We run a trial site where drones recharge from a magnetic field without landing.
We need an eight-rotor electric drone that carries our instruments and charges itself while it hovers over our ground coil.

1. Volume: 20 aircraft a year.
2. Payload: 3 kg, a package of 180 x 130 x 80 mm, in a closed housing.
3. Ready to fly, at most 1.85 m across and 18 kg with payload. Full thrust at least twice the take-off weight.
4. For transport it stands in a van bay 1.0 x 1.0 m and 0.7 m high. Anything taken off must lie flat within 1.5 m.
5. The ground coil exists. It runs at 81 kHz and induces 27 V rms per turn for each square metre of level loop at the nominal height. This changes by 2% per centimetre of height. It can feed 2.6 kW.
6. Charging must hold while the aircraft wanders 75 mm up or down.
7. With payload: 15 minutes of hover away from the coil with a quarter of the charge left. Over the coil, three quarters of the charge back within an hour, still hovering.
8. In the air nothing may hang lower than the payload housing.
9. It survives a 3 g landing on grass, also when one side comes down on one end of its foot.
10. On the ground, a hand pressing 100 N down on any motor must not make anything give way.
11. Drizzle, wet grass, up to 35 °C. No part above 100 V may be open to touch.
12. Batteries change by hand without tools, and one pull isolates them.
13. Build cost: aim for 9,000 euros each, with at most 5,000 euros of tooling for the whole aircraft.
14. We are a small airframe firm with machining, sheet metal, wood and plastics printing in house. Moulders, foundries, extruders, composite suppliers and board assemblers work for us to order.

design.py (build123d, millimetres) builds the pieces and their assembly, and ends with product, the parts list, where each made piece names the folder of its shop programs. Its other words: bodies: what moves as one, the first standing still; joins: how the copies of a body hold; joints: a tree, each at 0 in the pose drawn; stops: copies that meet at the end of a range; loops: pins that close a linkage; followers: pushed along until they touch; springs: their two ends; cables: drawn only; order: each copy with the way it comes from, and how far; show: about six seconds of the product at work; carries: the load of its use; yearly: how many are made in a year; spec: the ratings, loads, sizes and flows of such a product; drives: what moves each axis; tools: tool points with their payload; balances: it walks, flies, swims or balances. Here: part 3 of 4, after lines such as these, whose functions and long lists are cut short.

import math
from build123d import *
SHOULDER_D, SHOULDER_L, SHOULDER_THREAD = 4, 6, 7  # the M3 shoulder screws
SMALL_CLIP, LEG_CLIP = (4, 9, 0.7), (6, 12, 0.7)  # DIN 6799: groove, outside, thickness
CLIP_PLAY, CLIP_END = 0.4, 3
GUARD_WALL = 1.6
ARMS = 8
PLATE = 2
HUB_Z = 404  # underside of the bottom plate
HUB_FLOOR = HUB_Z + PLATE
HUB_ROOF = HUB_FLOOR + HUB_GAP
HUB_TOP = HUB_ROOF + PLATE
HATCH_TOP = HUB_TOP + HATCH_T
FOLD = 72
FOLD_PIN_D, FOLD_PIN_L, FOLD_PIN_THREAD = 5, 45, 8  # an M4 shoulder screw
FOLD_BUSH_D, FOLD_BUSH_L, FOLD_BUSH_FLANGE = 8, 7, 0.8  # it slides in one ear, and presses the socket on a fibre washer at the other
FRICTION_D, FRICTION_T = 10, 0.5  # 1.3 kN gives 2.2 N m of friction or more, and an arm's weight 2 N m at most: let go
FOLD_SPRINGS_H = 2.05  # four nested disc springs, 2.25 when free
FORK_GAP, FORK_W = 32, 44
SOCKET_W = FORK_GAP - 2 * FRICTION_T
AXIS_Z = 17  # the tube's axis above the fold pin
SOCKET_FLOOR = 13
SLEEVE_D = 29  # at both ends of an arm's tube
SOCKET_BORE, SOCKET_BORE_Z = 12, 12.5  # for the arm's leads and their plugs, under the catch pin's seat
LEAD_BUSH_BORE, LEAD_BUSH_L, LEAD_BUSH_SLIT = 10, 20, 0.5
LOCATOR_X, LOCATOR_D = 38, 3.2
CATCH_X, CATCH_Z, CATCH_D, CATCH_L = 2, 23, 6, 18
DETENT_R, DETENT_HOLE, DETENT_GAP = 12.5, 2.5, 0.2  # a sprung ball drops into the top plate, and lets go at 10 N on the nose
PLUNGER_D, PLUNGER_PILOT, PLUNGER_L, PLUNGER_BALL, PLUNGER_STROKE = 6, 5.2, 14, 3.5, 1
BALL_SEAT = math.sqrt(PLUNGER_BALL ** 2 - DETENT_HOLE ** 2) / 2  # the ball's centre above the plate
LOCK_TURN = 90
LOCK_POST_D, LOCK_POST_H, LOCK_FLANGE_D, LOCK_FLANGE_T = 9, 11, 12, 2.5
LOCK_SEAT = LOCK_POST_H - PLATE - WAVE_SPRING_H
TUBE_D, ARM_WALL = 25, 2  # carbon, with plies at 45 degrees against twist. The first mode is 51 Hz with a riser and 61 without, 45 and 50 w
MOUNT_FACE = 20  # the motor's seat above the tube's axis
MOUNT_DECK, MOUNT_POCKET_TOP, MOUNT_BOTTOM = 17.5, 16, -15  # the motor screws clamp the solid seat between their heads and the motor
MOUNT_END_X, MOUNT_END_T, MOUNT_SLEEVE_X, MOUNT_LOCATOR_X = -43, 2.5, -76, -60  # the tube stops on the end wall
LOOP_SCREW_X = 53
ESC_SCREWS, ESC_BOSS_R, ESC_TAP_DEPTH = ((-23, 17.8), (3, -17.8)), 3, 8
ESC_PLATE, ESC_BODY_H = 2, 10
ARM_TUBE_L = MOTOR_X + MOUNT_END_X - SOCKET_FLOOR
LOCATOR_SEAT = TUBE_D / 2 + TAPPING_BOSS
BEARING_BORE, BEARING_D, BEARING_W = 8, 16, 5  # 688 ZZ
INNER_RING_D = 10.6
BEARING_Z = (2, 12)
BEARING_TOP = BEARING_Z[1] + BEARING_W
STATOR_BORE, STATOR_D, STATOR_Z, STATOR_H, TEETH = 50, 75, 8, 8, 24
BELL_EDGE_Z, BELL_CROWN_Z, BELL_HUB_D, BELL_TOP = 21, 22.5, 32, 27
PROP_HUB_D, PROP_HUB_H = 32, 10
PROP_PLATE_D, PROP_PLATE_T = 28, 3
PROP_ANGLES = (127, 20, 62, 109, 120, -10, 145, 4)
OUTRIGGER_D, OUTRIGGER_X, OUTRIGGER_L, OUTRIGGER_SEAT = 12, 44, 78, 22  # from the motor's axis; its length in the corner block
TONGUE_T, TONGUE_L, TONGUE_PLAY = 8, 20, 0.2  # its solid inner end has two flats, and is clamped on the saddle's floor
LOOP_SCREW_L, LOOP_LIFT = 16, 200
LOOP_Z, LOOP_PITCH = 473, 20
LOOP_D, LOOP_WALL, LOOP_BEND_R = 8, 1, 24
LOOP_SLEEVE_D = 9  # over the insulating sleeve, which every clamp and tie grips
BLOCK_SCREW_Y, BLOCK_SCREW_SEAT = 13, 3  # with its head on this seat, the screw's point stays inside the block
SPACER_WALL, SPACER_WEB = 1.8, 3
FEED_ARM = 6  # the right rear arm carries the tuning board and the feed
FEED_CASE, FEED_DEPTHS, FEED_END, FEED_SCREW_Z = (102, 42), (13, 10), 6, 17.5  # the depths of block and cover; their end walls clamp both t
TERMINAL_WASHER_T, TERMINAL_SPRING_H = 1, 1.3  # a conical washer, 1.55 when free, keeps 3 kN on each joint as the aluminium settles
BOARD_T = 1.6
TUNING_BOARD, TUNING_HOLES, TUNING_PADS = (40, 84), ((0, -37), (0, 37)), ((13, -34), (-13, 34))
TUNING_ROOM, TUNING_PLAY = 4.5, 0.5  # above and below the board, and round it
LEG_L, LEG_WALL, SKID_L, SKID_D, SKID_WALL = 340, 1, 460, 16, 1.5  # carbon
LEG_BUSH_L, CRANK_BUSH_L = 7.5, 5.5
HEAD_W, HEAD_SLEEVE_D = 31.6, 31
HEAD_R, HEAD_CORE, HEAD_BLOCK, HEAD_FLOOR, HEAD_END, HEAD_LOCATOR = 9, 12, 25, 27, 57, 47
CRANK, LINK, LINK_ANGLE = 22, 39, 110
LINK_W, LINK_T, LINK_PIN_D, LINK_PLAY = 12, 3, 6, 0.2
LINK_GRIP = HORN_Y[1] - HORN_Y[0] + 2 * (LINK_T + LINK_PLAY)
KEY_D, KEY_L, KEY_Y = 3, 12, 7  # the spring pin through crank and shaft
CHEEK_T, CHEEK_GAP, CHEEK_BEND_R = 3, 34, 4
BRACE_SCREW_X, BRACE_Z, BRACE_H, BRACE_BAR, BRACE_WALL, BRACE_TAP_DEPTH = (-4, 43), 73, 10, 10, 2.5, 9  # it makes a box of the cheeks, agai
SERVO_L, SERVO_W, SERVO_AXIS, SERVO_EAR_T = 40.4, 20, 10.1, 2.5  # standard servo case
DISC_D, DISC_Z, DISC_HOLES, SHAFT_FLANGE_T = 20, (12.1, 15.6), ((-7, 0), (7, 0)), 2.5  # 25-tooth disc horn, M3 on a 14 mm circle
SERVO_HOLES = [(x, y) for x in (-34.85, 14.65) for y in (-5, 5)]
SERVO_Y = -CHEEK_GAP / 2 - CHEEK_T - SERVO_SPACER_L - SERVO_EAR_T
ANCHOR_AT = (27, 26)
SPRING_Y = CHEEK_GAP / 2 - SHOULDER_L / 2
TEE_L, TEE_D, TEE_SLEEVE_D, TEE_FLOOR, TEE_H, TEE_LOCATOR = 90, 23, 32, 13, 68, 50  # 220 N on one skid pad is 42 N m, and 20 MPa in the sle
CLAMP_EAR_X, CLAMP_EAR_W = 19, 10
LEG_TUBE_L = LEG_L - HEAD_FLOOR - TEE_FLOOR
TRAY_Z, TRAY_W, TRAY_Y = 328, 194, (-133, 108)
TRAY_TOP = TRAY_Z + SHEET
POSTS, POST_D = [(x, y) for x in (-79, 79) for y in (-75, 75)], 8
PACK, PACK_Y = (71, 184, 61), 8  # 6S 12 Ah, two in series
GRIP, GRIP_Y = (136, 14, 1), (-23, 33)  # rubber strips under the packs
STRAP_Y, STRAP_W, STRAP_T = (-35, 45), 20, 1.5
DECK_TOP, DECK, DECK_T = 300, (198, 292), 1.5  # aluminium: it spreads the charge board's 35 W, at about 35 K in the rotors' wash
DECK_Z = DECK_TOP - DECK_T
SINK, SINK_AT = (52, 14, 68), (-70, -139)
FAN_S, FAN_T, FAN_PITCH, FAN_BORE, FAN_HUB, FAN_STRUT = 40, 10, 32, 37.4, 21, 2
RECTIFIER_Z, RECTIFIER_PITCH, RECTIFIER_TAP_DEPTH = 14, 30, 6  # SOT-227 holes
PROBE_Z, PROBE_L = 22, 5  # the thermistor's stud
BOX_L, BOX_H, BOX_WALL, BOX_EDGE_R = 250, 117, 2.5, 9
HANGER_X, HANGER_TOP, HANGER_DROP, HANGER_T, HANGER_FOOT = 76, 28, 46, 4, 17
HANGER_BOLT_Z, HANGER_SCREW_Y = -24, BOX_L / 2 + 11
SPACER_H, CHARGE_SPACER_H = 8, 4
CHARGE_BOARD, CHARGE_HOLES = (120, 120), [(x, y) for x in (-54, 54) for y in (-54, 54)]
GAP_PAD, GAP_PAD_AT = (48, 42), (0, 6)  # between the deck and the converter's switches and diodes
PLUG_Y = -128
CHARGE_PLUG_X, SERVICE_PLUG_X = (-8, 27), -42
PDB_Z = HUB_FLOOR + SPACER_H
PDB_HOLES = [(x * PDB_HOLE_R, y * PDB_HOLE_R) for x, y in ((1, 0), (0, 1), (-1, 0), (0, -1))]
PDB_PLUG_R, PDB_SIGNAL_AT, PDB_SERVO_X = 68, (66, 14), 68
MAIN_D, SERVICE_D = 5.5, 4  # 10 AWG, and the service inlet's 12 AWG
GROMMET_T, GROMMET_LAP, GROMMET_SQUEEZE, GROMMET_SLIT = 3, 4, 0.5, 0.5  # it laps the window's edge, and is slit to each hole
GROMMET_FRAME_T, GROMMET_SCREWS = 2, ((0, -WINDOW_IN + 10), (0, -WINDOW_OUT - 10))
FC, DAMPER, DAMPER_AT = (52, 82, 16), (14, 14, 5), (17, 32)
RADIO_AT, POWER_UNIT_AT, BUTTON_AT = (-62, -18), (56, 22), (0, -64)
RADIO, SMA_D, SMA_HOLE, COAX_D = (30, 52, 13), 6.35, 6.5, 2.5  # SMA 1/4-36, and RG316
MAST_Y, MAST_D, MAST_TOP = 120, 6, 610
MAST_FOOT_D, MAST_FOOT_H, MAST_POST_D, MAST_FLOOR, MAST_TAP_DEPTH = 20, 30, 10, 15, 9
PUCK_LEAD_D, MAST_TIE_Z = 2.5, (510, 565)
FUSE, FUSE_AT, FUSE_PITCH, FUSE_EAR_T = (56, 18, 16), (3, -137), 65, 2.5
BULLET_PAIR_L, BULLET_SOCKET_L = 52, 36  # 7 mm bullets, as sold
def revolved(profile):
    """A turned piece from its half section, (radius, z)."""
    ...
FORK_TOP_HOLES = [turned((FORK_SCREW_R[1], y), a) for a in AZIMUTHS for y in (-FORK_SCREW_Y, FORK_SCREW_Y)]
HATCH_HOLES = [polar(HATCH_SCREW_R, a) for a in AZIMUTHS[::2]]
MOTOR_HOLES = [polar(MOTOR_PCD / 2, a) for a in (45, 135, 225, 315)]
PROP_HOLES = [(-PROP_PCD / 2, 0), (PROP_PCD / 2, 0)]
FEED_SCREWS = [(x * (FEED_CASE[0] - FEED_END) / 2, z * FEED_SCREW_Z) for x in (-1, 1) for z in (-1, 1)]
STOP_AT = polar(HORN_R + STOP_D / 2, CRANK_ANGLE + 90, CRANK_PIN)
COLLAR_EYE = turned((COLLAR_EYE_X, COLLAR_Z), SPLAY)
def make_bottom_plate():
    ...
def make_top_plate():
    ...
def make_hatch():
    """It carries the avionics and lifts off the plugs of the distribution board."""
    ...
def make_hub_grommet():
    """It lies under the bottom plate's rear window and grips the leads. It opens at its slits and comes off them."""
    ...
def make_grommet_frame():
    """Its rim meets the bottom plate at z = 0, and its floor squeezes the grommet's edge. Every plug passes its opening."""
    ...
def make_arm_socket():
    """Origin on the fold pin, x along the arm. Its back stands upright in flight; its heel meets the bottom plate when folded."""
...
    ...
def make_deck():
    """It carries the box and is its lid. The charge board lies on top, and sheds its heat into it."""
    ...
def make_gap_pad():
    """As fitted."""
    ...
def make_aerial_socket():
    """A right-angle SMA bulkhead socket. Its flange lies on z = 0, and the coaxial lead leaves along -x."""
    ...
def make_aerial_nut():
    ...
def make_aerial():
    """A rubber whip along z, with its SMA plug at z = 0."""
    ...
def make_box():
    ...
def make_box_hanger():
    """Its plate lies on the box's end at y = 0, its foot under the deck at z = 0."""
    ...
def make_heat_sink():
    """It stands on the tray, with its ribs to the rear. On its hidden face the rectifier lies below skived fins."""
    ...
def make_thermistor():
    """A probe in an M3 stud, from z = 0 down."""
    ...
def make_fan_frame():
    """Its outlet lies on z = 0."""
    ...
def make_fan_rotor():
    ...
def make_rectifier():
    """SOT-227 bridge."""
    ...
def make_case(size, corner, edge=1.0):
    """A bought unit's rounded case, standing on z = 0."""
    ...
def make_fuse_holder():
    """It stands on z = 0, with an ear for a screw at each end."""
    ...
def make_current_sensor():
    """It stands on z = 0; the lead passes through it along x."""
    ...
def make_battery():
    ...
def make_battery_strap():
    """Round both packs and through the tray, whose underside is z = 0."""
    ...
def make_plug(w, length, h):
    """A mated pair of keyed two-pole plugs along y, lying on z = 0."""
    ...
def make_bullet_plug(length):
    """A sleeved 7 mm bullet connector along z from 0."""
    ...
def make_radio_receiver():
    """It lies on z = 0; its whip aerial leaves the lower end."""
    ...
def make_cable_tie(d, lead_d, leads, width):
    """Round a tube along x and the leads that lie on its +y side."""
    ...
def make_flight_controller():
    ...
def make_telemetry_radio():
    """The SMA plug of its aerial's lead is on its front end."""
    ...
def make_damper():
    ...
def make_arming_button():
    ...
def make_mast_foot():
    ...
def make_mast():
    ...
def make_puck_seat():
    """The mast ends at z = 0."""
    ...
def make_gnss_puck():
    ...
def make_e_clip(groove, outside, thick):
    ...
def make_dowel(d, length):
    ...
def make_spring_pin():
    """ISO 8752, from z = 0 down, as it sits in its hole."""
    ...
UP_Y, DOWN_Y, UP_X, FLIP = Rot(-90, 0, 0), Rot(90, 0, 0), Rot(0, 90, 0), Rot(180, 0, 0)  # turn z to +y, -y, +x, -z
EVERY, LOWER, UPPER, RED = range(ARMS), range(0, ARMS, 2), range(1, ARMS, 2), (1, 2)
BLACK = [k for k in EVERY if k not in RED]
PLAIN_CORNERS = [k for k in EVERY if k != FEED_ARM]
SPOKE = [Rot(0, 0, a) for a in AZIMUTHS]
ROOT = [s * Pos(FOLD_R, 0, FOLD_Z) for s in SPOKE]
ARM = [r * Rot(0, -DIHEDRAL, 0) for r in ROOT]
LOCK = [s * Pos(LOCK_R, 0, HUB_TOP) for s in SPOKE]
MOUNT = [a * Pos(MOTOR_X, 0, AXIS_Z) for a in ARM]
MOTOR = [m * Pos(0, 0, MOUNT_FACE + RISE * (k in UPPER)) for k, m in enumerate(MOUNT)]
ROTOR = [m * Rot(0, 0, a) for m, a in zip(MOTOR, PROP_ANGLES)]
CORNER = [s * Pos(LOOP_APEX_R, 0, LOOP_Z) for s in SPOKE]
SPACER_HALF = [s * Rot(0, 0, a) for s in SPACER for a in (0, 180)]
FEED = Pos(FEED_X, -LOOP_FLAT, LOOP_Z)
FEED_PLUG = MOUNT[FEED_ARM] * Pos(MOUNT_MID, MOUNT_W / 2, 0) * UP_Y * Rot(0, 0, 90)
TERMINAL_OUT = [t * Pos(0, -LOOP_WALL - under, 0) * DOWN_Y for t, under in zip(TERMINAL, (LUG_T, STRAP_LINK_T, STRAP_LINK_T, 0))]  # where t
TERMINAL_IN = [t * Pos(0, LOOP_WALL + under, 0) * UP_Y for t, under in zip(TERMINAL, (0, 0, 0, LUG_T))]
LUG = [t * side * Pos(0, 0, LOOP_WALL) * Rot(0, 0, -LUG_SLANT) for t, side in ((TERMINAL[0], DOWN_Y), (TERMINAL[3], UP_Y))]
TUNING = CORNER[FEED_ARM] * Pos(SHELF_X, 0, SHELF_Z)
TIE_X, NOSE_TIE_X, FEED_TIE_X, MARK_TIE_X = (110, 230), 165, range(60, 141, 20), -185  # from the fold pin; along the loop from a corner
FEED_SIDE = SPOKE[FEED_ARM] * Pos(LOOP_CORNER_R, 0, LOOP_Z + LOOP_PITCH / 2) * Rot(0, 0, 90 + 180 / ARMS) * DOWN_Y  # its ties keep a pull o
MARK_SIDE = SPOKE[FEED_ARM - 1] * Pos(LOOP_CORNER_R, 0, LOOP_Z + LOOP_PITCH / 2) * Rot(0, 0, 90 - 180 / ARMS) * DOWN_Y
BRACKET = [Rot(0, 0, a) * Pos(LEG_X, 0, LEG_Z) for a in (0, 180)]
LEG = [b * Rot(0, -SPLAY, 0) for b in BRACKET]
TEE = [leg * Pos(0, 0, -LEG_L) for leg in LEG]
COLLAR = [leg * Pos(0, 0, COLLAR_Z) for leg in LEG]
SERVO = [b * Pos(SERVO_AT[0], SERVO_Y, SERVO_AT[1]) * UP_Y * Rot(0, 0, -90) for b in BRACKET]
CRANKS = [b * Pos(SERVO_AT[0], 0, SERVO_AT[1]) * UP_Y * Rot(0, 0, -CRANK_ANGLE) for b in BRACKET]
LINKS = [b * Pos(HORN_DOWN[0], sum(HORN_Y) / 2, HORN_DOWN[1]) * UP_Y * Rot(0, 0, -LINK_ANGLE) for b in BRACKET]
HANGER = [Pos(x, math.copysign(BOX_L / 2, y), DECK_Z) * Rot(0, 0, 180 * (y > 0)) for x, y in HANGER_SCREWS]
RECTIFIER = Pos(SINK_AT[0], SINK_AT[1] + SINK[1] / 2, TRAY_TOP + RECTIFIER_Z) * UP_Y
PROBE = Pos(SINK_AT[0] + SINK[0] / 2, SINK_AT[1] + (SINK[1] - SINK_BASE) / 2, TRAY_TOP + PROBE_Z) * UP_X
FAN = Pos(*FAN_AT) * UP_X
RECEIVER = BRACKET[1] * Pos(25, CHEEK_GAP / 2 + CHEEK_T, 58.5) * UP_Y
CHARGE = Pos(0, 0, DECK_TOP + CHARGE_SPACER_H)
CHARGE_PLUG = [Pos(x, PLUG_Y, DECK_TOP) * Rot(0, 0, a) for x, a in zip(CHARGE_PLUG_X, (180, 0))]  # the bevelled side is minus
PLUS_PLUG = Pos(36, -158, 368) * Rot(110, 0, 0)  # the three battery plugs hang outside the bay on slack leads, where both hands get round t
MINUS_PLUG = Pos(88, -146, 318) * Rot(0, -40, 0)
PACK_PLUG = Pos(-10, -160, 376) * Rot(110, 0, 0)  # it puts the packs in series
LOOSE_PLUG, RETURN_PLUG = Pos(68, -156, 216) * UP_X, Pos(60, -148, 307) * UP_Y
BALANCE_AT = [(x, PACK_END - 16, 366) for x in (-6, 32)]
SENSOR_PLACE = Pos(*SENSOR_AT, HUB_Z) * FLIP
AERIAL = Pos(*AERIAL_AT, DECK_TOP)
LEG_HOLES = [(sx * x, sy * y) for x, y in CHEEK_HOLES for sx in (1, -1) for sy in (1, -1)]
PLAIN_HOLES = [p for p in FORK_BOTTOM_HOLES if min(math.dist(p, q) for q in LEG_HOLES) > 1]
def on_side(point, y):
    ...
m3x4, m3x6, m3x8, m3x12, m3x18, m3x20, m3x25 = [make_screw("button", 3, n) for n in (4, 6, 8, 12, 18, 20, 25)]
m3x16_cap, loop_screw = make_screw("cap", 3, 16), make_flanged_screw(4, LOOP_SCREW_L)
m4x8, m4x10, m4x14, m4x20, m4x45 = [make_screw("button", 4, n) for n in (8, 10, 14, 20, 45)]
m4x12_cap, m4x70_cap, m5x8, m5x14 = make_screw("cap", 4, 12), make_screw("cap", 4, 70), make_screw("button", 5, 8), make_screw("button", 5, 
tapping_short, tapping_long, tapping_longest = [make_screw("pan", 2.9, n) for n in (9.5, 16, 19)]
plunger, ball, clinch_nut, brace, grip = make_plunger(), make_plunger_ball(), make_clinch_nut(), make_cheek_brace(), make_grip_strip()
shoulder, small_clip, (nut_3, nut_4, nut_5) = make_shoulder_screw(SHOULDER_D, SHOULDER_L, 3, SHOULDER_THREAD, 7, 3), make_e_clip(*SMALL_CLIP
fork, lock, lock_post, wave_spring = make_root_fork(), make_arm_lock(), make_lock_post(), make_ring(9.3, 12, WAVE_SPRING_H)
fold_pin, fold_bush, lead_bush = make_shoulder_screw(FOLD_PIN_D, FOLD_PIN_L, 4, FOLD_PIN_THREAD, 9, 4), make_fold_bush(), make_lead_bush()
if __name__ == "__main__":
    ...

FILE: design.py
    fold_springs, friction_washer = make_ring(FOLD_PIN_D + 0.2, FRICTION_D, FOLD_SPRINGS_H), make_ring(FOLD_PIN_D + 0.1, FRICTION_D, FRICTION_T)
    socket, catch, arm_tube, mount, esc, riser = make_arm_socket(), make_dowel(CATCH_D, CATCH_L), make_arm_tube(), make_motor_mount(), make_speed_controller(), make_riser()
    base, stator, magnet_ring, bell, shaft = make_motor_base(), make_stator(), make_magnet_ring(), make_motor_bell(), make_motor_shaft()
    outer_ring, inner_ring = make_ring(INNER_RING_D + 0.1, BEARING_D, BEARING_W), make_ring(BEARING_BORE, INNER_RING_D, BEARING_W)
    bearing_spacer, shaft_spacer, rotor_washer, washer_5 = make_bearing_spacer(), make_shaft_spacer(), make_rotor_washer(), make_ring(5.3, 10, TERMINAL_WASHER_T)
    upper_prop, lower_prop, prop_plate = make_propeller(1), make_propeller(-1), make_prop_plate()
    outrigger, turn, loop_sleeve, block, cap, loop_spacer = make_outrigger(), make_loop_turn(), make_loop_sleeve(), make_corner_block(), make_corner_cap(), make_loop_spacer()
    insert_3, conical_washer, feed_tie = revolved([(1.5, 0), (1.5, -6), (2, -6), (2, 0)]), make_ring(5.3, 11, TERMINAL_SPRING_H), make_cable_tie(LOOP_SLEEVE_D, MAIN_D, 2, 2.5)
    terminal, tie, mast_tie = make_ring_terminal(), make_cable_tie(TUBE_D, MAIN_D, 2, 4.8), make_cable_tie(MAST_D, PUCK_LEAD_D, 1, 2.5)
    crank, crank_shaft, crank_key, crank_stop, link_pin, servo_spacer = make_crank(), make_crank_shaft(), make_spring_pin(), make_crank_stop(), make_link_pin(), make_servo_spacer()
    servo_cheek, spring_cheek, servo, servo_output, link = make_servo_cheek(), make_spring_cheek(), make_servo_case(), make_servo_output(), make_leg_link()
    head, bush, crank_bush, leg_pin, leg_clip, leg_tube = make_leg_head(), make_bush(LEG_BUSH_L), make_bush(CRANK_BUSH_L), make_leg_pin(), make_e_clip(*LEG_CLIP), make_leg_tube()
    tee, skid, pad, collar, spring = make_skid_tee(), make_skid(), make_skid_pad(), make_spring_collar(), make_leg_spring()
    post, deck_spacer, pack, strap, hanger, large_washer = make_tray_post(), make_deck_spacer(), make_battery(), make_battery_strap(), make_box_hanger(), make_ring(4.3, 9, 0.8)
    board_spacer, arm_plug, charge_plug, balance_plug, damper = make_ring(3.2, 6, SPACER_H), make_plug(10, 24, 5.5), make_plug(24, 42, 13), make_plug(19, 12, 6), make_damper()
    charge_spacer, bullet_pair, sleeved_socket = make_ring(3.2, 6, CHARGE_SPACER_H), make_bullet_plug(BULLET_PAIR_L), make_bullet_plug(BULLET_SOCKET_L)
    spring_lean = math.degrees(math.atan2(ANCHOR_AT[0] - COLLAR_EYE[0], ANCHOR_AT[1] - COLLAR_EYE[1]))
    prop_top, clip_play, springs_y = BELL_TOP + PROP_HUB_H, CLIP_PLAY + 0.02, SOCKET_W / 2 + FOLD_BUSH_L + FOLD_BUSH_FLANGE

    assembly = Compound(children=[
        Pos(0, 0, HUB_Z) * make_bottom_plate(),  # Bottom plate-1

        Pos(0, 0, HUB_Z - GROMMET_T) * make_hub_grommet(),  # Hub grommet-1
        Pos(0, 0, HUB_Z) * make_grommet_frame(),  # Grommet frame-1
        *[Pos(x, y, HUB_FLOOR) * clinch_nut for x, y in GROMMET_SCREWS],  # Grommet nut
        *[Pos(x, y, HUB_Z - GROMMET_T + GROMMET_SQUEEZE - GROMMET_FRAME_T) * FLIP * m3x12 for x, y in GROMMET_SCREWS],  # Grommet screw
        Pos(0, 0, HUB_ROOF) * make_top_plate(),  # Top plate-1
        *[Pos(x, y, HUB_ROOF) * FLIP * clinch_nut for x, y in HATCH_HOLES],  # Hatch nut
        Pos(0, 0, HUB_TOP) * make_hatch(),  # Hatch-1
        *[Pos(x, y, HATCH_TOP) * m3x8 for x, y in HATCH_HOLES],  # Hatch screw
        *[r * fork for r in ROOT],  # Root fork
        *[Pos(x, y, HUB_Z) * FLIP * m3x8 for x, y in PLAIN_HOLES],  # Bottom screw
        *[Pos(x, y, HUB_TOP) * m3x8 for x, y in FORK_TOP_HOLES],  # Top screw
        *[r * Pos(0, springs_y + FOLD_SPRINGS_H - FOLD_PIN_L, 0) * UP_Y * fold_pin for r in ROOT],  # Fold pin
        *[r * Pos(0, springs_y, 0) * UP_Y * fold_springs for r in ROOT],  # Fold spring
        *[r * Pos(0, SOCKET_W / 2, 0) * UP_Y * fold_bush for r in ROOT],  # Fold bush
        *[r * Pos(0, -SOCKET_W / 2, 0) * DOWN_Y * friction_washer for r in ROOT],  # Friction washer
        *[r * Pos(0, -FORK_W / 2, 0) * DOWN_Y * nut_4 for r in ROOT],  # Fold nut
        *[p * lock for p in LOCK],  # Arm lock
        *[p * Pos(DETENT_R, 0, DETENT_GAP) * plunger for p in LOCK],  # Lock plunger
        *[p * Pos(DETENT_R, 0, BALL_SEAT) * ball for p in LOCK],  # Lock ball
        *[p * Pos(0, 0, LOCK_SEAT) * wave_spring for p in LOCK],  # Lock washer
        *[p * Pos(0, 0, -PLATE) * lock_post for p in LOCK],  # Lock post
        *[p * Pos(0, 0, LOCK_POST_H + LOCK_FLANGE_T - PLATE) * m4x20 for p in LOCK],  # Lock screw
        *[a * socket for a in ARM],  # Arm socket
        *[r * Pos(CATCH_X, 0, CATCH_Z) * catch for r in ROOT],  # Catch pin
        *[a * Pos(SOCKET_FLOOR, 0, SOCKET_BORE_Z) * Rot(0, -90, 0) * lead_bush for a in ARM],  # Lead bush
        *[a * Pos(SOCKET_FLOOR, 0, AXIS_Z) * arm_tube for a in ARM],  # Arm tube
        *[a * Pos(LOCATOR_X, 0, AXIS_Z + SLEEVE_D / 2) * m3x4 for a in ARM],  # Socket screw
        *[MOUNT[k] * mount for k in BLACK],  # Motor mount
        *[MOUNT[k] * mount for k in RED],  # Nose motor mount
        *[m * Pos(MOUNT_LOCATOR_X, 0, SLEEVE_D / 2) * m3x4 for m in MOUNT],  # Mount locating screw
        *[m * Pos(0, 0, MOUNT_BOTTOM) * esc for m in MOUNT],  # Speed controller
        *[m * Pos(x, y, MOUNT_BOTTOM - ESC_PLATE) * FLIP * m3x8 for m in MOUNT for x, y in ESC_SCREWS],  # Controller screw
        *[MOUNT[k] * Pos(0, 0, MOUNT_FACE) * riser for k in UPPER],  # Riser
        *[MOUNT[k] * Pos(x, y, MOUNT_POCKET_TOP) * FLIP * m4x12_cap for k in LOWER for x, y in MOTOR_HOLES],  # Motor screw
        *[MOUNT[k] * Pos(x, y, MOUNT_POCKET_TOP) * FLIP * m4x70_cap for k in UPPER for x, y in MOTOR_HOLES],  # Riser screw
        *[m * base for m in MOTOR],  # Motor base
        *[m * stator for m in MOTOR],  # Stator
        *[m * Pos(0, 0, z) * outer_ring for m in MOTOR for z in BEARING_Z],  # Bearing outer ring
        *[r * Pos(0, 0, z) * inner_ring for r in ROTOR for z in BEARING_Z],  # Bearing inner ring
        *[m * Pos(0, 0, BEARING_Z[0] + BEARING_W) * bearing_spacer for m in MOTOR],  # Bearing spacer
        *[r * Pos(0, 0, BEARING_Z[0] + BEARING_W) * shaft_spacer for r in ROTOR],  # Shaft spacer
        *[r * Pos(0, 0, BEARING_TOP) * rotor_washer for r in ROTOR],  # Rotor washer
        *[r * bell for r in ROTOR],  # Motor bell
        *[r * magnet_ring for r in ROTOR],  # Magnet ring
        *[r * shaft for r in ROTOR],  # Motor shaft
        *[r * Pos(0, 0, BEARING_Z[0] - 1) * washer_5 for r in ROTOR],  # End washer
        *[r * Pos(0, 0, BEARING_Z[0] - 1) * FLIP * m5x8 for r in ROTOR],  # End screw
        *[ROTOR[k] * Pos(0, 0, BELL_TOP + PROP_HUB_H / 2) * lower_prop for k in LOWER],  # Clockwise propeller
        *[ROTOR[k] * Pos(0, 0, BELL_TOP + PROP_HUB_H / 2) * upper_prop for k in UPPER],  # Anticlockwise propeller
        *[r * Pos(0, 0, prop_top) * prop_plate for r in ROTOR],  # Propeller plate
        *[r * Pos(x, y, prop_top + PROP_PLATE_T) * m3x20 for r in ROTOR for x, y in PROP_HOLES],  # Propeller screw
        *[m * Pos(OUTRIGGER_X, 0, 0) * outrigger for m in MOUNT],  # Outrigger
        *[m * Pos(LOOP_SCREW_X, 0, TONGUE_T / 2) * loop_screw for m in MOUNT],  # Loop screw
        *[Pos(0, 0, LOOP_Z + z * LOOP_PITCH / 2) * turn for z in (1, -1)],  # Loop turn
        *[Pos(0, 0, LOOP_Z + z * LOOP_PITCH / 2) * loop_sleeve for z in (1, -1)],  # Loop sleeve
        *[CORNER[k] * block for k in PLAIN_CORNERS],  # Corner block
        CORNER[FEED_ARM] * make_feed_corner(),  # Feed corner-1
        *[c * cap for c in CORNER],  # Corner cap
        *[c * Pos(BLOCK_SCREW_SEAT, y, 0) * UP_X * tapping_long for c in CORNER for y in (-BLOCK_SCREW_Y, BLOCK_SCREW_Y)],  # Corner screw
        *[s * loop_spacer for s in SPACER_HALF],  # Loop spacer
        *[s * Pos(SPACER_WEB, BLOCK_SCREW_Y, 0) * UP_X * tapping_short for s in SPACER_HALF],  # Spacer screw
        FEED * make_feed_block(),  # Feed block-1
        FEED * make_feed_cover(),  # Feed cover-1
        *[FEED * Pos(x, -FEED_DEPTHS[1], z) * DOWN_Y * tapping_longest for x, z in FEED_SCREWS],  # Cover screw
        FEED * DOWN_Y * Pos(0, 0, LOOP_WALL) * make_series_link(),  # Series link-1
        *[p * terminal for p in LUG],  # Ring terminal
        *[p * washer_5 for p in (*TERMINAL_OUT, *TERMINAL_IN)],  # Terminal washer
        *[p * Pos(0, 0, TERMINAL_WASHER_T) * conical_washer for p in TERMINAL_OUT],  # Terminal spring
        *[p * Pos(0, 0, TERMINAL_WASHER_T + TERMINAL_SPRING_H) * m5x14 for p in TERMINAL_OUT],  # Terminal screw
        *[p * Pos(0, 0, TERMINAL_WASHER_T) * nut_5 for p in TERMINAL_IN],  # Terminal nut
        TUNING * make_tuning_board(),  # Tuning board-1
        TUNING * Pos(0, 0, BOARD_T + TUNING_ROOM) * make_tuning_cover(),  # Tuning cover-1
        *[TUNING * Pos(x, y, BOARD_T + TUNING_ROOM + GUARD_WALL) * tapping_long for x, y in TUNING_HOLES],  # Tuning screw
        *[ARM[FEED_ARM] * Pos(x, 0, AXIS_Z) * tie for x in TIE_X],  # Cable tie
        ARM[RED[0]] * Pos(NOSE_TIE_X, 0, AXIS_Z) * make_cable_tie(TUBE_D, 0, 0, 4.8),  # Nose tie-1
        *[FEED_SIDE * Pos(x, 0, 0) * feed_tie for x in FEED_TIE_X],  # Feed tie
        MARK_SIDE * Pos(MARK_TIE_X, 0, 0) * make_cable_tie(LOOP_SLEEVE_D, 0, 0, 4.8),  # Loop tie-1
        FEED_PLUG * charge_plug,  # Feed plug-1
        *[b * servo_cheek for b in BRACKET],  # Servo cheek
        *[b * spring_cheek for b in BRACKET],  # Spring cheek
        *[Pos(x, y, HUB_Z - CHEEK_T) * FLIP * m3x12 for x, y in LEG_HOLES],  # Cheek screw
        *[b * Pos(0, 0, BRACE_Z) * brace for b in BRACKET],  # Cheek brace
        *[b * Pos(x, 0, BRACE_Z) * way * Pos(0, 0, CHEEK_GAP / 2 + CHEEK_T) * m4x10 for b in BRACKET for way in (DOWN_Y, UP_Y) for x in BRACE_SCREW_X],  # Brace screw
        *[s * servo for s in SERVO],  # Servo case
        *[c * Pos(0, 0, SERVO_Y) * servo_output for c in CRANKS],  # Servo output
        *[s * Pos(x, y, SERVO_EAR_T) * servo_spacer for s in SERVO for x, y in SERVO_HOLES],  # Servo spacer
        *[s * Pos(x, y, 0) * FLIP * m3x25 for s in SERVO for x, y in SERVO_HOLES],  # Servo screw
        *[c * crank_shaft for c in CRANKS],  # Crank shaft
        *[c * Pos(x, y, SERVO_Y + DISC_Z[1] + SHAFT_FLANGE_T) * m3x6 for c in CRANKS for x, y in DISC_HOLES],  # Disc screw
        *[c * way * Pos(0, 0, -CHEEK_GAP / 2) * crank_bush for c in CRANKS for way in (Pos(), FLIP)],  # Crank bush
        *[c * crank for c in CRANKS],  # Crank
        *[c * Pos(0, KEY_L / 2, KEY_Y) * UP_Y * Rot(0, 0, 90) * crank_key for c in CRANKS],  # Crank spring pin
        *[b * on_side(STOP_AT, -CHEEK_GAP / 2) * UP_Y * crank_stop for b in BRACKET],  # Crank stop
        *[b * on_side(STOP_AT, 0) * way * Pos(0, 0, CHEEK_GAP / 2 + CHEEK_T) * m3x8 for b in BRACKET for way in (DOWN_Y, UP_Y)],  # Stop screw
        *[p * Pos(0, 0, z) * link for p in LINKS for z in (-LINK_GRIP / 2, LINK_GRIP / 2 - LINK_T)],  # Leg link
        *[p * Pos(x, 0, LINK_GRIP / 2) * link_pin for p in LINKS for x in (0, LINK)],  # Link pin
        *[p * Pos(x, 0, -LINK_GRIP / 2 - clip_play) * Rot(0, 0, 90) * FLIP * Rot(0, 0, 180) * small_clip for p in LINKS for x in (0, LINK)],  # Link clip
        *[leg * head for leg in LEG],  # Leg head
        *[leg * way * Pos(0, 0, HEAD_W / 2) * bush for leg in LEG for way in (UP_Y, DOWN_Y)],  # Leg bush
        *[b * Pos(0, -CHEEK_GAP / 2 - CHEEK_T, 0) * DOWN_Y * leg_pin for b in BRACKET],  # Leg pin
        *[b * Pos(0, CHEEK_GAP / 2 + CHEEK_T + clip_play, 0) * UP_Y * Rot(0, 0, 180) * leg_clip for b in BRACKET],  # Leg clip
        *[leg * Pos(0, 0, -HEAD_FLOOR) * UP_Y * Rot(0, 0, 90) * leg_tube for leg in LEG],  # Leg tube
        *[leg * Pos(0, HEAD_SLEEVE_D / 2, -HEAD_LOCATOR) * UP_Y * m3x4 for leg in LEG],  # Head screw
        *[t * tee for t in TEE],  # Skid tee
        *[t * Pos(0, LOCATOR_SEAT, TEE_LOCATOR) * UP_Y * tapping_short for t in TEE],  # Tee screw
        *[t * Pos(0, -SKID_L / 2, 0) * Rot(0, 0, 90) * skid for t in TEE],  # Skid
        *[t * way * Pos(0, 0, SKID_L / 2 + 5) * pad for t in TEE for way in (UP_Y, DOWN_Y)],  # Skid pad
        *[c * collar for c in COLLAR],  # Spring collar
        *[c * Pos(-CLAMP_EAR_X, CLAMP_EAR_W / 2, 0) * UP_Y * m3x16_cap for c in COLLAR],  # Pinch screw
        *[c * Pos(-CLAMP_EAR_X, -CLAMP_EAR_W / 2, 0) * DOWN_Y * nut_3 for c in COLLAR],  # Pinch nut
        *[b * on_side(COLLAR_EYE, CHEEK_GAP / 2 - SHOULDER_L) * UP_Y * insert_3 for b in BRACKET],  # Collar insert
        *[b * on_side(COLLAR_EYE, CHEEK_GAP / 2 - SHOULDER_L) * UP_Y * shoulder for b in BRACKET],  # Collar screw
        *[b * on_side(ANCHOR_AT, CHEEK_GAP / 2) * DOWN_Y * shoulder for b in BRACKET],  # Anchor screw
        *[b * on_side(ANCHOR_AT, CHEEK_GAP / 2 + CHEEK_T) * UP_Y * nut_3 for b in BRACKET],  # Anchor nut
        *[b * on_side(COLLAR_EYE, SPRING_Y) * Rot(0, spring_lean, 0) * spring for b in BRACKET],  # Leg spring
        *[Pos(x, y, TRAY_TOP) * post for x, y in POSTS],  # Tray post
        *[Pos(x, y, HUB_FLOOR) * m4x10 for x, y in POSTS],  # Post screw
        Pos(0, 0, TRAY_Z) * make_battery_tray(),  # Battery tray-1
        *[Pos(0, y, TRAY_TOP) * grip for y in GRIP_Y],  # Grip strip
        Pos(0, 0, TRAY_TOP) * make_battery_stop(),  # Battery stop-1
        *[Pos(x, y, TRAY_Z) * FLIP * tapping_short for x, y in FENCE_SCREWS],  # Battery stop screw
        *[Pos(x * PACK[0] / 2, PACK_Y, TRAY_TOP + GRIP[2]) * pack for x in (1, -1)],  # Battery
        *[Pos(0, y, TRAY_Z) * strap for y in STRAP_Y],  # Battery strap
        *[Pos(*p) * balance_plug for p in BALANCE_AT],  # Balance plug
        Pos(*FUSE_AT, TRAY_TOP) * make_fuse_holder(),  # Main fuse-1
        *[Pos(x, y, TRAY_TOP + FUSE_EAR_T) * m3x12 for x, y in FUSE_SCREWS],  # Fuse screw
        *[Pos(x, y, TRAY_Z) * FLIP * nut_3 for x, y in FUSE_SCREWS],  # Fuse nut
        PACK_PLUG * bullet_pair,  # Pack plug-1
        PLUS_PLUG * bullet_pair,  # Plus plug-1
        MINUS_PLUG * bullet_pair,  # Minus plug-1
        LOOSE_PLUG * sleeved_socket,  # Service lead plug-1
        RETURN_PLUG * sleeved_socket,  # Service return plug-1
        SENSOR_PLACE * make_current_sensor(),  # Current sensor-1
        Pos(*SINK_AT, TRAY_TOP) * make_heat_sink(),  # Heat sink-1
        *[Pos(x, y, TRAY_Z) * FLIP * m3x8 for x, y in SINK_SCREWS],  # Sink screw
        RECTIFIER * make_rectifier(),  # Rectifier-1
        *[RECTIFIER * Pos(x * RECTIFIER_PITCH / 2, 0, 3) * m4x8 for x in (-1, 1)],  # Rectifier screw
        PROBE * make_thermistor(),  # Thermistor-1
        FAN * make_fan_frame(),  # Fan frame-1
        FAN * make_fan_rotor(),  # Fan rotor-1
        *[FAN * Pos(x, y, FAN_T) * tapping_long for x, y in FAN_HOLES],  # Fan screw
        *[Pos(x, y, DECK_TOP) * deck_spacer for x, y in POSTS],  # Deck spacer
        Pos(0, 0, DECK_Z) * make_deck(),  # Deck-1
        *[Pos(x, y, DECK_Z) * FLIP * m4x45 for x, y in POSTS],  # Deck screw
        *[p * charge_plug for p in CHARGE_PLUG],  # Charge plug
        Pos(SERVICE_PLUG_X, PLUG_Y - 8, DECK_TOP) * Rot(0, 0, 180) * make_plug(20, 40, 23),  # Service plug-1
        CHARGE * make_charge_board(),  # Charge board-1
        Pos(*GAP_PAD_AT, DECK_TOP) * make_gap_pad(),  # Gap pad-1
        AERIAL * make_aerial_socket(),  # Aerial socket-1
        AERIAL * Pos(0, 0, -DECK_T) * FLIP * make_aerial_nut(),  # Aerial nut-1
        AERIAL * Pos(0, 0, -4) * FLIP * make_aerial(),  # Aerial-1
        Pos(0, 0, PDB_Z) * make_distribution_board(),  # Distribution board-1
        *[Pos(x, y, HUB_FLOOR) * board_spacer for x, y in PDB_HOLES],  # Board spacer
        *[Pos(x, y, DECK_TOP) * charge_spacer for x, y in CHARGE_HOLES],  # Charge spacer
        *[Pos(x, y, z) * FLIP * m3x18 for holes, z in ((PDB_HOLES, HUB_Z), (CHARGE_HOLES, DECK_Z)) for x, y in holes],  # Board screw
        *[Pos(x, y, z + BOARD_T) * nut_3 for holes, z in ((PDB_HOLES, PDB_Z), (CHARGE_HOLES, DECK_TOP + CHARGE_SPACER_H)) for x, y in holes],  # Board nut
        *[s * Pos(PDB_PLUG_R + 8, 0, PDB_Z + BOARD_T) * Rot(0, 0, 90) * arm_plug for s in SPOKE],  # Arm plug
        Pos(0, 0, DECK_Z) * make_box(),  # Box-1
        *[h * hanger for h in HANGER],  # Box hanger
        *[h * Pos(0, -HANGER_T, HANGER_BOLT_Z) * DOWN_Y * m4x14 for h in HANGER],  # Box screw
        *[h * Pos(0, BOX_WALL, HANGER_BOLT_Z) * UP_Y * large_washer for h in HANGER],  # Box washer
        *[h * Pos(0, BOX_WALL + 0.8, HANGER_BOLT_Z) * UP_Y * nut_4 for h in HANGER],  # Box nut
        *[Pos(x, y, DECK_Z - HANGER_T) * FLIP * m3x8 for x, y in HANGER_SCREWS],  # Hanger screw
        *[Pos(x, y, DECK_TOP) * clinch_nut for x, y in HANGER_SCREWS],  # Hanger nut
        *[Pos(x * DAMPER_AT[0], y * DAMPER_AT[1], HATCH_TOP) * damper for x in (-1, 1) for y in (-1, 1)],  # Damper
        Pos(0, 0, HATCH_TOP + DAMPER[2]) * make_flight_controller(),  # Flight controller-1
        Pos(*RADIO_AT, HATCH_TOP) * make_telemetry_radio(),  # Telemetry radio-1
        Pos(*POWER_UNIT_AT, HATCH_TOP) * make_case((28, 40, 12), 3),  # Power monitor-1
        Pos(*BUTTON_AT, HATCH_TOP) * make_arming_button(),  # Arming button-1
        RECEIVER * make_radio_receiver(),  # Radio receiver-1
        Pos(0, MAST_Y, HUB_TOP) * make_mast_foot(),  # Mast foot-1
        Pos(0, MAST_Y, HUB_ROOF) * FLIP * m4x8,  # Mast screw-1
        Pos(0, MAST_Y, HUB_TOP + MAST_FLOOR) * make_mast(),  # Mast-1
        *[Pos(0, MAST_Y, z) * Rot(0, 0, 180) * UP_X * mast_tie for z in MAST_TIE_Z],  # Mast tie
        Pos(0, MAST_Y, MAST_TOP) * make_puck_seat(),  # Puck seat-1
        Pos(0, MAST_Y, MAST_TOP + 3) * make_gnss_puck(),  # GNSS puck-1
    ])


# ======== The product
def one(name, k=0):
    return f"{name}-{k + 1}"


def some(name, k, count):
    """The copies of a piece that belong to arm or leg k, if each has so many."""
    return [one(name, k * count + i) for i in range(count)]


def at(place, *point):
    return [round(v, 3) for v in (place * Pos(*point)).position]


def way(place, *direction):
    return [round(v, 5) for v in ((place * Pos(*direction)).position - place.position).normalized()]


def made(folder, material, finish, **more):
    return {"folder": folder, "material": material, "finish": finish, **more}


def bought(name, material, finish, grams, **more):
    return {"bought": name, "material": material, "finish": finish, "grams": grams, **more}


def standard(name):
    return {"bought": name, "finish": "stainless steel"}


def thread(male, d, x, z_from, z_to, forming=False):
    return {"male": male, "d": d, "pitch": {3: 0.5, 4: 0.7, 6: 1, SMA_D: 0.706}[d] * (-1 if forming else 1), "from": [x, 0, z_from], "to": [x, 0, z_to]}


def put(copies, direction=None, travel=30, **more):
    return {"put": [copies] if isinstance(copies, str) else copies, **({"from": direction, "travel": travel} if direction else {}), **more}


def mount_of(k):
    return one("Nose motor mount", RED.index(k)) if k in RED else one("Motor mount", BLACK.index(k))


def corner_of(k):
    return one("Feed corner") if k == FEED_ARM else one("Corner block", PLAIN_CORNERS.index(k))


def propeller_of(k):
    return one("Anticlockwise propeller" if k in UPPER else "Clockwise propeller", k // 2)


def motor_screws_of(k):
    return some("Riser screw" if k in UPPER else "Motor screw", k // 2, 4)


ALU, BRASS, CARBON, LAMINATE, NYLON = "aluminium 6061-T6", "brass C360", "carbon fibre laminate", "phenolic laminate", "PA12"
ANODISED, BLACK_NYLON, BLACK_LAMINATE, RED_NYLON = "#17181a anodised aluminium", "#151515 plastic", "#1b1c1e plastic", "#d8202c plastic"
SERVO_NAME = "hobby servo standard 65 g, digital, aluminium case and disc horn, 270 deg, 7.4 V, 3.2 N m"
MOTOR_NAME = "frameless brushless outrunner motor 7508, 24 slots, 28 poles, 115 KV, 44.4 V, 15 A"
PLUNGER_NAME = "ball plunger M6 x 14, slot, stainless, heavy spring, 19 to 27 N"
FAN_NAME = "axial fan 40 x 40 x 10, 12 V 0.6 W, 11 m3/h"
UP, DOWN = [0, 0, 1], [0, 0, -1]

PIECES = {
    "Bottom plate": made("bottom_plate", ALU, ANODISED),
    "Top plate": made("top_plate", ALU, ANODISED),
    "Hatch": made("hatch", LAMINATE, BLACK_LAMINATE),
    "Root fork": made("root_fork", ALU, ANODISED),
    "Fold bush": made("fold_bush", BRASS, "brass"),
    "Arm lock": made("arm_lock", NYLON, RED_NYLON),
    "Lock post": made("lock_post", "stainless steel 303", "stainless steel"),
    "Arm socket": made("arm_socket", ALU, ANODISED),
    "Motor mount": made("motor_mount", ALU, ANODISED),
    "Nose motor mount": made("motor_mount", ALU, "#a8202e anodised aluminium"),
    "Riser": made("riser", ALU, ANODISED),
    "Motor base": made("motor_base", ALU, ANODISED),
    "Bearing spacer": made("bearing_spacer", ALU, "aluminium"),
    "Shaft spacer": made("shaft_spacer", BRASS, "brass"),
    "Rotor washer": made("rotor_washer", BRASS, "brass"),
    "Motor bell": made("motor_bell", ALU, ANODISED),
    "Motor shaft": made("motor_shaft", "stainless steel 303", "stainless steel"),
    "Propeller plate": made("prop_plate", ALU, ANODISED),
    "Outrigger": made("outrigger", LAMINATE, BLACK_LAMINATE),
    "Loop turn": made("loop_turn", "aluminium 3003-H14", "black paint"),
    "Series link": made("series_link", "copper", "tin"),
    "Corner block": made("corner_block", NYLON, BLACK_NYLON),
    "Feed corner": made("feed_corner", NYLON, BLACK_NYLON),
    "Corner cap": made("corner_cap", NYLON, BLACK_NYLON),

    "Loop spacer": made("loop_spacer", NYLON, BLACK_NYLON),
    "Feed block": made("feed_block", NYLON, BLACK_NYLON),
    "Feed cover": made("feed_cover", NYLON, BLACK_NYLON),
    "Tuning cover": made("tuning_cover", NYLON, "#d9d9d4 plastic"),
    "Tuning board": made("tuning_board", "FR4", "black"),
    "Charge board": made("charge_board", "FR4", "green"),
    "Distribution board": made("distribution_board", "FR4", "black"),
    "Servo cheek": made("servo_cheek", "aluminium 5052-H32", ANODISED),
    "Spring cheek": made("spring_cheek", "aluminium 5052-H32", ANODISED),
    "Cheek brace": made("cheek_brace", ALU, ANODISED),
    "Servo spacer": made("servo_spacer", ALU, ANODISED),
    "Crank shaft": made("crank_shaft", "stainless steel 303", "stainless steel"),
    "Crank": made("crank", ALU, ANODISED),
    "Crank stop": made("crank_stop", ALU, ANODISED),
    "Leg link": made("leg_link", ALU, ANODISED),
    "Link pin": made("link_pin", "stainless steel 303", "stainless steel"),
    "Leg head": made("leg_head", ALU, ANODISED),
    "Leg pin": made("leg_pin", "stainless steel 303", "stainless steel"),
    "Skid tee": made("skid_tee", NYLON, BLACK_NYLON),
    "Spring collar": made("spring_collar", NYLON, BLACK_NYLON),
    "Tray post": made("tray_post", ALU, ANODISED),
    "Battery tray": made("battery_tray", LAMINATE, BLACK_LAMINATE),
    "Battery stop": made("battery_stop", NYLON, BLACK_NYLON),
    "Grip strip": made("grip_strip", "rubber EPDM", "black rubber"),
    "Heat sink": made("heat_sink", "aluminium 6063-T6", "aluminium"),
    "Deck spacer": made("deck_spacer", ALU, ANODISED),
    "Deck": made("deck", ALU, ANODISED),
    "Box": made("box", "HDPE", "#dcdcd8 plastic"),
    "Box hanger": made("box_hanger", NYLON, BLACK_NYLON),
    "Hub grommet": made("hub_grommet", "rubber EPDM", "black rubber"),
    "Grommet frame": made("grommet_frame", NYLON, BLACK_NYLON),
    "Damper": made("damper", "foam", "dark grey foam"),
    "Mast foot": made("mast_foot", ALU, ANODISED),
    "Mast": made("mast", "aluminium 7075-T6", ANODISED),
    "Puck seat": made("puck_seat", NYLON, "#b9b9b9 plastic"),
    **{name: bought(f"roll-wrapped carbon tube {d} x {d - 2 * wall:g}, 120 GPa lengthwise{plies}, sold cut to {length}{holes}", CARBON, BLACK_LAMINATE, round(math.pi * (d - wall) * wall * length * 0.00155))
       for name, d, wall, plies, length, holes in (("Arm tube", TUBE_D, ARM_WALL, " and 16 GPa in shear, intermediate-modulus fibre at 0 and 45 degrees", ARM_TUBE_L, " and drilled"),
                                                   ("Leg tube", TUBE_D, LEG_WALL, "", LEG_TUBE_L, " and drilled"), ("Skid", SKID_D, SKID_WALL, "", SKID_L, ""))},
    "Stator": bought(MOTOR_NAME, "electrical steel and copper", "copper", 105),
    "Magnet ring": bought(MOTOR_NAME, "steel and NdFeB", "blackened steel", 56),
    "Bearing outer ring": standard("BEARING 688"),
    "Bearing inner ring": standard("BEARING 688"),
    "Clockwise propeller": bought("carbon propeller 24 x 7.2 inch, clockwise", CARBON, "#9c9ea8 plastic", 58),
    "Anticlockwise propeller": bought("carbon propeller 24 x 7.2 inch, anticlockwise", CARBON, "#9c9ea8 plastic", 58),
    "Speed controller": bought("brushless speed controller 12S, 22 A steady, 30 A peak, on a finned plate", "aluminium", "#6f7276 anodised aluminium", 42),
    "Servo case": bought(SERVO_NAME, "aluminium", "aluminium", 64),
    "Servo output": bought(SERVO_NAME, "aluminium", ANODISED, 5, threads=[thread(False, 3, x, DISC_Z[1], DISC_Z[0]) for x, _ in DISC_HOLES]),
    **{name: bought(f"flanged plain bush 8 x 10 x {length}, flange 15, plastic", "filled pa6 with solid lubricant", "dark grey plastic", 0.4) for name, length in (("Leg bush", LEG_BUSH_L), ("Crank bush", CRANK_BUSH_L))},
    "Crank spring pin": bought("slotted spring pin ISO 8752 3 x 12, heavy duty, 6.32 kN", "spring steel", "blackened steel", 0.4, flexible=True),
    "Catch pin": bought(f"hardened dowel pin {CATCH_D} m6 x {CATCH_L}, stainless, ISO 8734", "stainless steel 420", "stainless steel", 3.9),
    "Fold pin": bought(f"shoulder screw {FOLD_PIN_D} x {FOLD_PIN_L}, M4, 12.9", "alloy steel 12.9", "blackened steel", 9.5, threads=[thread(True, 4, 0, 0, -FOLD_PIN_THREAD)]),
    "Fold spring": bought("pack of four nested disc springs DIN 2093 A, 10 x 5.2 x 0.5, free height 2.25, 1300 N", "stainless spring steel 301", "stainless steel", 0.9),
    "Friction washer": bought("friction washer 5.1 x 10 x 0.5, vulcanised fibre", "vulcanised fibre", "dark grey plastic", 0.04),
    "Lead bush": bought(f"silicone tube {SOCKET_BORE} x {LEAD_BUSH_BORE}, cut to {LEAD_BUSH_L} and slit", "silicone", "black rubber", 0.8),
    "Lock plunger": bought(PLUNGER_NAME, "stainless steel 303", "stainless steel", 2.4, threads=[thread(True, PLUNGER_D, 0, PLUNGER_L, 0, forming=True)]),
    "Lock ball": bought(PLUNGER_NAME, "hardened steel", "stainless steel", 0.2),
    "Leg spring": bought("extension spring 7 x 0.9 with one long hook, free length 105, 0.34 N/mm", "stainless spring steel 301", "stainless steel", 4),
    "Skid pad": bought("foam rubber end sleeve 28 x 90 for 16 mm tube", "rubber", "black rubber", 11),
    "Loop screw": bought(f"flanged button screw ISO 7380-2 M4 x {LOOP_SCREW_L} with a nylon locking patch", "stainless steel 304", "stainless steel", 2.2, threads=[thread(True, 4, 0, 0, -LOOP_SCREW_L)]),
    "Loop sleeve": bought("self-fusing silicone rubber tape 25 x 0.3, 6.7 m, wound half overlapped", "silicone rubber", "black rubber", 60, flexible=True),
    "Ring terminal": bought("bare tube lug M5, 6 mm2, crimped and soldered", "tinned copper", "tin", 2.9),
    "Terminal spring": bought("conical spring washer DIN 6796 M5, 5.3 x 11 x 1.2, free height 1.55", "stainless spring steel 301", "stainless steel", 0.7),
    **{name: bought("cable tie 4.8 x 160", "PA6", colour, 1) for name, colour in (("Cable tie", "white plastic"), ("Nose tie", "white plastic"), ("Loop tie", RED_NYLON))},
    **{name: bought("cable tie 2.5 x 100", "PA6", colour, 0.3) for name, colour in (("Mast tie", "black plastic"), ("Feed tie", "white plastic"))},
    "Main fuse": bought("screw-down holder with MIDI fuse 100 A, 58 V", "PA6", "#85868c plastic", 30),
    "Battery": bought("lithium polymer battery 6S 22.2 V 12 Ah 15 C with protection board and thermistor", "lithium polymer cells", "#85868c plastic", 1480),
    "Battery strap": bought("hook-and-loop battery strap 20 x 500", "fabric", "black fabric", 9),
    "Balance plug": bought("balance connector pair, 9 poles, for cells and thermistor", "PA6", "white plastic", 2),
    "Plus plug": bought("AS150 anti-spark bullet connector pair, 150 A", "PA6", RED_NYLON, 14),
    "Pack plug": bought("XT150 bullet connector pair, 150 A", "PA6", "black plastic", 14),
    "Minus plug": bought("XT150 bullet connector pair, 150 A", "PA6", "#a5a5a5 plastic", 14),
    "Service lead plug": bought("XT150 sleeved bullet socket, 150 A", "PA6", "#e0402c plastic", 8),
    "Service return plug": bought("XT150 sleeved bullet socket, 150 A", "PA6", "black plastic", 8),
    "Charge plug": bought("XT120 connector pair, 60 A", "PA6", "#e08a5a plastic", 16),
    "Feed plug": bought("XT120 connector pair, 60 A", "PA6", "black plastic", 16),
    "Service plug": bought("EC5 connector pair in a holder, 60 A", "PA6", "#2d2a9a plastic", 18),
    "Arm plug": bought("XT30PW connector pair, 15 A steady, 30 A peak", "PA6", "yellow plastic", 3),
    "Rectifier": bought("Schottky bridge rectifier module SOT-227, 150 V 100 A", "epoxy on copper", "black plastic", 30),
    "Thermistor": bought("NTC thermistor 10k, B 3950, insulated in an M3 stud", "brass", "brass", 1, threads=[thread(True, 3, 0, 0, -PROBE_L)]),
    "Fan frame": bought(FAN_NAME, "pbt, glass-filled", "black plastic", 9.9),
    "Fan rotor": bought(FAN_NAME, "pbt, glass-filled, on a steel ring magnet", "dark grey plastic", 6.8),
    "Current sensor": bought("Hall current sensor with an 8 mm window, 150 A both ways, 5 V 0.1 W", "PA6", "black plastic", 14),
    "Charge spacer": bought("nylon spacer 3.2 x 6 x 4", "PA6", "black plastic", 0.1),
    "Gap pad": bought("self-adhesive insulating thermal gap pad 48 x 42 x 4.5, 3 W/m K", "silicone", "grey rubber", 25),
    "Board spacer": bought("nylon spacer 3.2 x 6 x 8", "PA6", "black plastic", 0.2),
    "Flight controller": bought("flight controller with gyros, accelerometers and barometer, 14 outputs, 5 V 2 W", "aluminium", "#d4d6d8 paint", 60),
    "Telemetry radio": bought("telemetry radio 868 MHz with an SMA socket, 5 V 0.5 W", "aluminium", "aluminium", 24),
    "Aerial": bought("quarter-wave whip aerial 868 MHz, 86 mm, SMA plug", "TPU on brass", "black plastic", 7, threads=[thread(False, SMA_D, 0, 0, 6)]),
    "Aerial socket": bought("right-angle SMA bulkhead socket on an RG316 lead", "brass", "brass", 5, threads=[thread(True, SMA_D, 0, 0, -10)]),
    "Aerial nut": bought("SMA panel nut 1/4-36", "brass", "brass", 0.4, threads=[thread(False, SMA_D, 0, 0, 2)]),
    "Power monitor": bought("battery monitor module for 12 cells, two thermistors and a Hall sensor, with a charge-enable output, 5 V 0.2 W", "aluminium", "aluminium", 22),
    "Arming button": bought("arming push button with lamp, 5 V", "ABS", "black plastic", 4),
    "Radio receiver": bought("radio control receiver with whip aerial, 5 V 0.3 W", "ABS", "black plastic", 16),
    "GNSS puck": bought("GNSS receiver with compass, 5 V 0.4 W", "ABS", "white plastic", 30),
    "Lock washer": bought("wave spring washer, three turns, 9.3 x 12, free height 3.4, 30 N/mm", "stainless spring steel 301", "stainless steel", 0.2),
    **{name: bought("shoulder screw 4 x 6, M3, 12.9", "alloy steel 12.9", "blackened steel", 1.7, threads=[thread(True, 3, 0, 0, -SHOULDER_THREAD)]) for name in ("Collar screw", "Anchor screw")},
    **{name: standard(size) for size, names in {
        "ISO7380 M3x4": ("Socket screw", "Mount locating screw", "Head screw"),
        "ISO7380 M3x6": ("Disc screw",),
        "ISO7380 M3x8": ("Bottom screw", "Top screw", "Hatch screw", "Sink screw", "Stop screw", "Controller screw", "Hanger screw"),
        "ISO7380 M3x12": ("Cheek screw", "Grommet screw", "Fuse screw"),
        "ISO7380 M3x18": ("Board screw",),
        "ISO7380 M3x20": ("Propeller screw",),
        "ISO7380 M3x25": ("Servo screw",),
        "ISO4762 M3x16": ("Pinch screw",),
        "ISO7380 M4x8": ("Rectifier screw", "Mast screw"),
        "ISO7380 M4x10": ("Post screw", "Brace screw"),
        "ISO7380 M4x14": ("Box screw",),
        "ISO7380 M4x20": ("Lock screw",),
        "ISO7380 M4x45": ("Deck screw",),
        "ISO4762 M4x12": ("Motor screw",),
        "ISO4762 M4x70": ("Riser screw",),
        "ISO7380 M5x8": ("End screw",),
        "ISO7380 M5x14": ("Terminal screw",),
        "TAPPING 2.9x9.5": ("Tee screw", "Spacer screw", "Battery stop screw"),
        "TAPPING 2.9x16": ("Corner screw", "Tuning screw", "Fan screw"),
        "TAPPING 2.9x19": ("Cover screw",),
        "CLINCH M3": ("Hatch nut", "Hanger nut", "Grommet nut"),
        "ISO10511 M3": ("Pinch nut", "Board nut", "Anchor nut", "Fuse nut"),
        "ISO10511 M4": ("Box nut", "Fold nut"),
        "ISO7040 M5": ("Terminal nut",),
        "ISO7089 M4": ("Box washer",),
        "ISO7089 M5": ("End washer", "Terminal washer"),
        "DIN6799 4": ("Link clip",),
        "DIN6799 6": ("Leg clip",)}.items() for name in names},
    "Collar insert": {"bought": "INSERT M3x6"},
}


def parked(k, angle):
    """Turns the propeller of arm k to that angle from its arm."""
    return {f"rotor {k % ARMS + 1}": (angle + 90 - PROP_ANGLES[k % ARMS]) % 180 - 90}


def before_folding(k):
    """The upper arms fold first, then the lower. Their propellers lie across them and lean like a pinwheel's vanes; those of the arms still out point along them."""
    folded = FOLD_ORDER[:FOLD_ORDER.index(k)]
    pose = {f"lock {j + 1}": LOCK_TURN for j in (*folded, k)} | {f"fold {j + 1}": FOLD for j in folded}
    for j in EVERY:
        pose |= parked(j, PARK[j in UPPER] if j in (*folded, k) else 0)
    return pose


FOLD_ORDER, PARK = (*UPPER, *LOWER), (73, 65)
UNSCREW = 360 * math.ceil((LOOP_SCREW_L - TONGUE_T) / 0.7)
BALL_OUT = DETENT_GAP + PLUNGER_BALL / 2 - PLUNGER_STROKE - BALL_SEAT
BODIES = {"frame": [], "fan": ["Fan rotor-1"]}
JOINS, JOINTS, STOPS, DRIVES, FOLLOWERS = [], [], [], [], []
# Every screw in a metal thread without a lock nut is set with thread locker, the rotors' end screws first of all; no join is listed for it
# Those of the propellers and the loop, which come out in the field, have a nylon patch in its place.
# "glue" is retaining compound in the motors, silicone adhesive on the lead bushes and under the ends of the loop's sleeves, and epoxy on the tubes, the friction washers, the outriggers and the mast.
# Each plug pair is one piece; of an arm plug only the board's half is soldered, and the arm's half pulls off
for k in EVERY:
    n = k + 1
    BODIES[f"arm {n}"] = [*[one(p, k) for p in ("Arm socket", "Friction washer", "Catch pin", "Lead bush", "Arm tube", "Socket screw", "Mount locating screw", "Speed controller", "Motor base", "Stator", "Bearing spacer")], mount_of(k),
                          *[c for p in ("Controller screw", "Bearing outer ring") for c in some(p, k, 2)], *motor_screws_of(k),
                          *[one("Riser", k // 2)] * (k in UPPER), *[*some("Cable tie", 0, 2), "Feed plug-1"] * (k == FEED_ARM), *["Nose tie-1"] * (k == RED[0])]
    BODIES[f"rotor {n}"] = [*[one(p, k) for p in ("Motor bell", "Magnet ring", "Motor shaft", "Shaft spacer", "Rotor washer", "End washer", "End screw", "Propeller plate")], propeller_of(k),
                            *some("Bearing inner ring", k, 2), *some("Propeller screw", k, 2)]
    BODIES[f"lock {n}"] = [one("Arm lock", k), one("Lock plunger", k)]
    BODIES[f"ball {n}"] = [one("Lock ball", k)]
    BODIES[f"loop screw {n}"] = [one("Loop screw", k)]
    JOINS += [[one("Catch pin", k), one("Arm socket", k), "press"], [one("Friction washer", k), one("Arm socket", k), "glue"], [one("Arm tube", k), one("Arm socket", k), "glue"], [mount_of(k), one("Arm tube", k), "glue"],
              [one("Outrigger", k), corner_of(k), "glue"], [one("Stator", k), one("Motor base", k), "glue"], [one("Magnet ring", k), one("Motor bell", k), "glue"],
              [one("Motor shaft", k), one("Motor bell", k), "glue"], *[[ring, one("Motor base", k), "glue"] for ring in some("Bearing outer ring", k, 2)],
              [one("Lead bush", k), one("Arm socket", k), "glue"], [one("Arm plug", k), "Distribution board-1", "solder"]]
    JOINTS += [
        {"name": f"lock {n}", "type": "hinge", "on": "frame", "moves": f"lock {n}", "at": at(LOCK[k], 0, 0, 0), "axis": UP, "range": [0, LOCK_TURN], "holds_by": [one("Lock ball", k), "Top plate-1"]},
        {"name": f"ball {n}", "type": "slide", "on": f"lock {n}", "moves": f"ball {n}", "at": at(LOCK[k], DETENT_R, 0, BALL_SEAT), "axis": UP, "range": [round(BALL_OUT + s, 2) for s in (0, PLUNGER_STROKE)]},
        {"name": f"fold {n}", "type": "hinge", "on": "frame", "moves": f"arm {n}", "at": at(ROOT[k], 0, 0, 0), "axis": way(ROOT[k], 0, 1, 0), "range": [0, FOLD],
         "after": before_folding(k), "holds_by": [one("Catch pin", k), one("Arm lock", k)]},
        {"name": f"rotor {n}", "type": "hinge", "on": f"arm {n}", "moves": f"rotor {n}", "at": at(MOTOR[k], 0, 0, STATOR_Z), "axis": way(MOTOR[k], 0, 0, 1)},
        {"name": f"loop screw {n}", "type": "screw", "on": f"arm {n}", "moves": f"loop screw {n}", "at": at(MOUNT[k], LOOP_SCREW_X, 0, 0), "axis": way(ARM[k], 0, 0, 1), "pitch": 0.7, "range": [0, UNSCREW], "comes_out": True}]
    FOLLOWERS += [{"joint": f"ball {n}", "between": [one("Lock ball", k), "Top plate-1"], "toward": -1}]
    STOPS += [{"joint": f"fold {n}", "at": 0, "between": [one("Arm socket", k), one("Root fork", k)]}, {"joint": f"fold {n}", "at": FOLD, "between": [one("Arm socket", k), "Bottom plate-1"]},
              *[{"joint": f"lock {n}", "at": end, "between": [one("Arm lock", k), "Top plate-1"]} for end in (0, LOCK_TURN)]]
    DRIVES += [{"joint": f"rotor {n}", "by": [one("Stator", k), one("Magnet ring", k)], "rated": 0.8, "peak": 1.2, "speed": 4200 * 6}]  # 0.083 N m/A, limited to 14.5 A; the propeller takes that at 3450 rpm

# The loop is laid with its outriggers in the mounts' saddles, which locate it across each arm, and eight screws clamp it there.
# To fold the aircraft it is unplugged, unscrewed and lifted off, with the propellers turned across their arms. Each arm stays where the hand leaves it. For transport the propellers come off too.
BODIES["loop"] = [*some("Loop turn", 0, 2), *some("Loop sleeve", 0, 2), *[corner_of(k) for k in EVERY], *some("Corner cap", 0, ARMS), *some("Corner screw", 0, 2 * ARMS), *[c for p in ("Loop spacer", "Spacer screw") for c in some(p, 0, len(SPACER_HALF))], "Feed block-1",
                  *[c for p in ("Terminal screw", "Terminal spring", "Terminal nut", "Cover screw") for c in some(p, 0, 4)], *some("Terminal washer", 0, 8), *some("Ring terminal", 0, 2), "Series link-1", "Feed cover-1",
                  "Tuning board-1", "Tuning cover-1", *some("Tuning screw", 0, 2), *some("Feed tie", 0, len(FEED_TIE_X)), "Loop tie-1", *some("Outrigger", 0, ARMS)]
JOINTS += [{"name": "loop", "type": "slide", "on": "frame", "moves": "loop", "at": [0, 0, LOOP_Z], "axis": UP, "range": [0, LOOP_LIFT], "loose": True,
            "after": {joint: value for k in EVERY for joint, value in (*parked(k, 90).items(), (f"loop screw {k + 1}", UNSCREW))}},
           {"name": "fan", "type": "hinge", "on": "frame", "moves": "fan", "at": at(FAN, 0, 0, 0), "axis": way(FAN, 0, 0, 1)}]
JOINS += [[sleeve, turn, "glue"] for sleeve, turn in zip(some("Loop sleeve", 0, 2), some("Loop turn", 0, 2))]
JOINS += [[half, sleeve, "clamp"] for half in (*some("Loop spacer", 0, len(SPACER_HALF)), *some("Corner cap", 0, ARMS), "Feed cover-1") for sleeve in some("Loop sleeve", 0, 2)]
JOINS += [[tie, "Loop sleeve-1", "tie"] for tie in (*some("Feed tie", 0, len(FEED_TIE_X)), "Loop tie-1")]
JOINS += [[tie, one("Arm tube", FEED_ARM), "tie"] for tie in some("Cable tie", 0, 2)] + [["Nose tie-1", one("Arm tube", RED[0]), "tie"]]
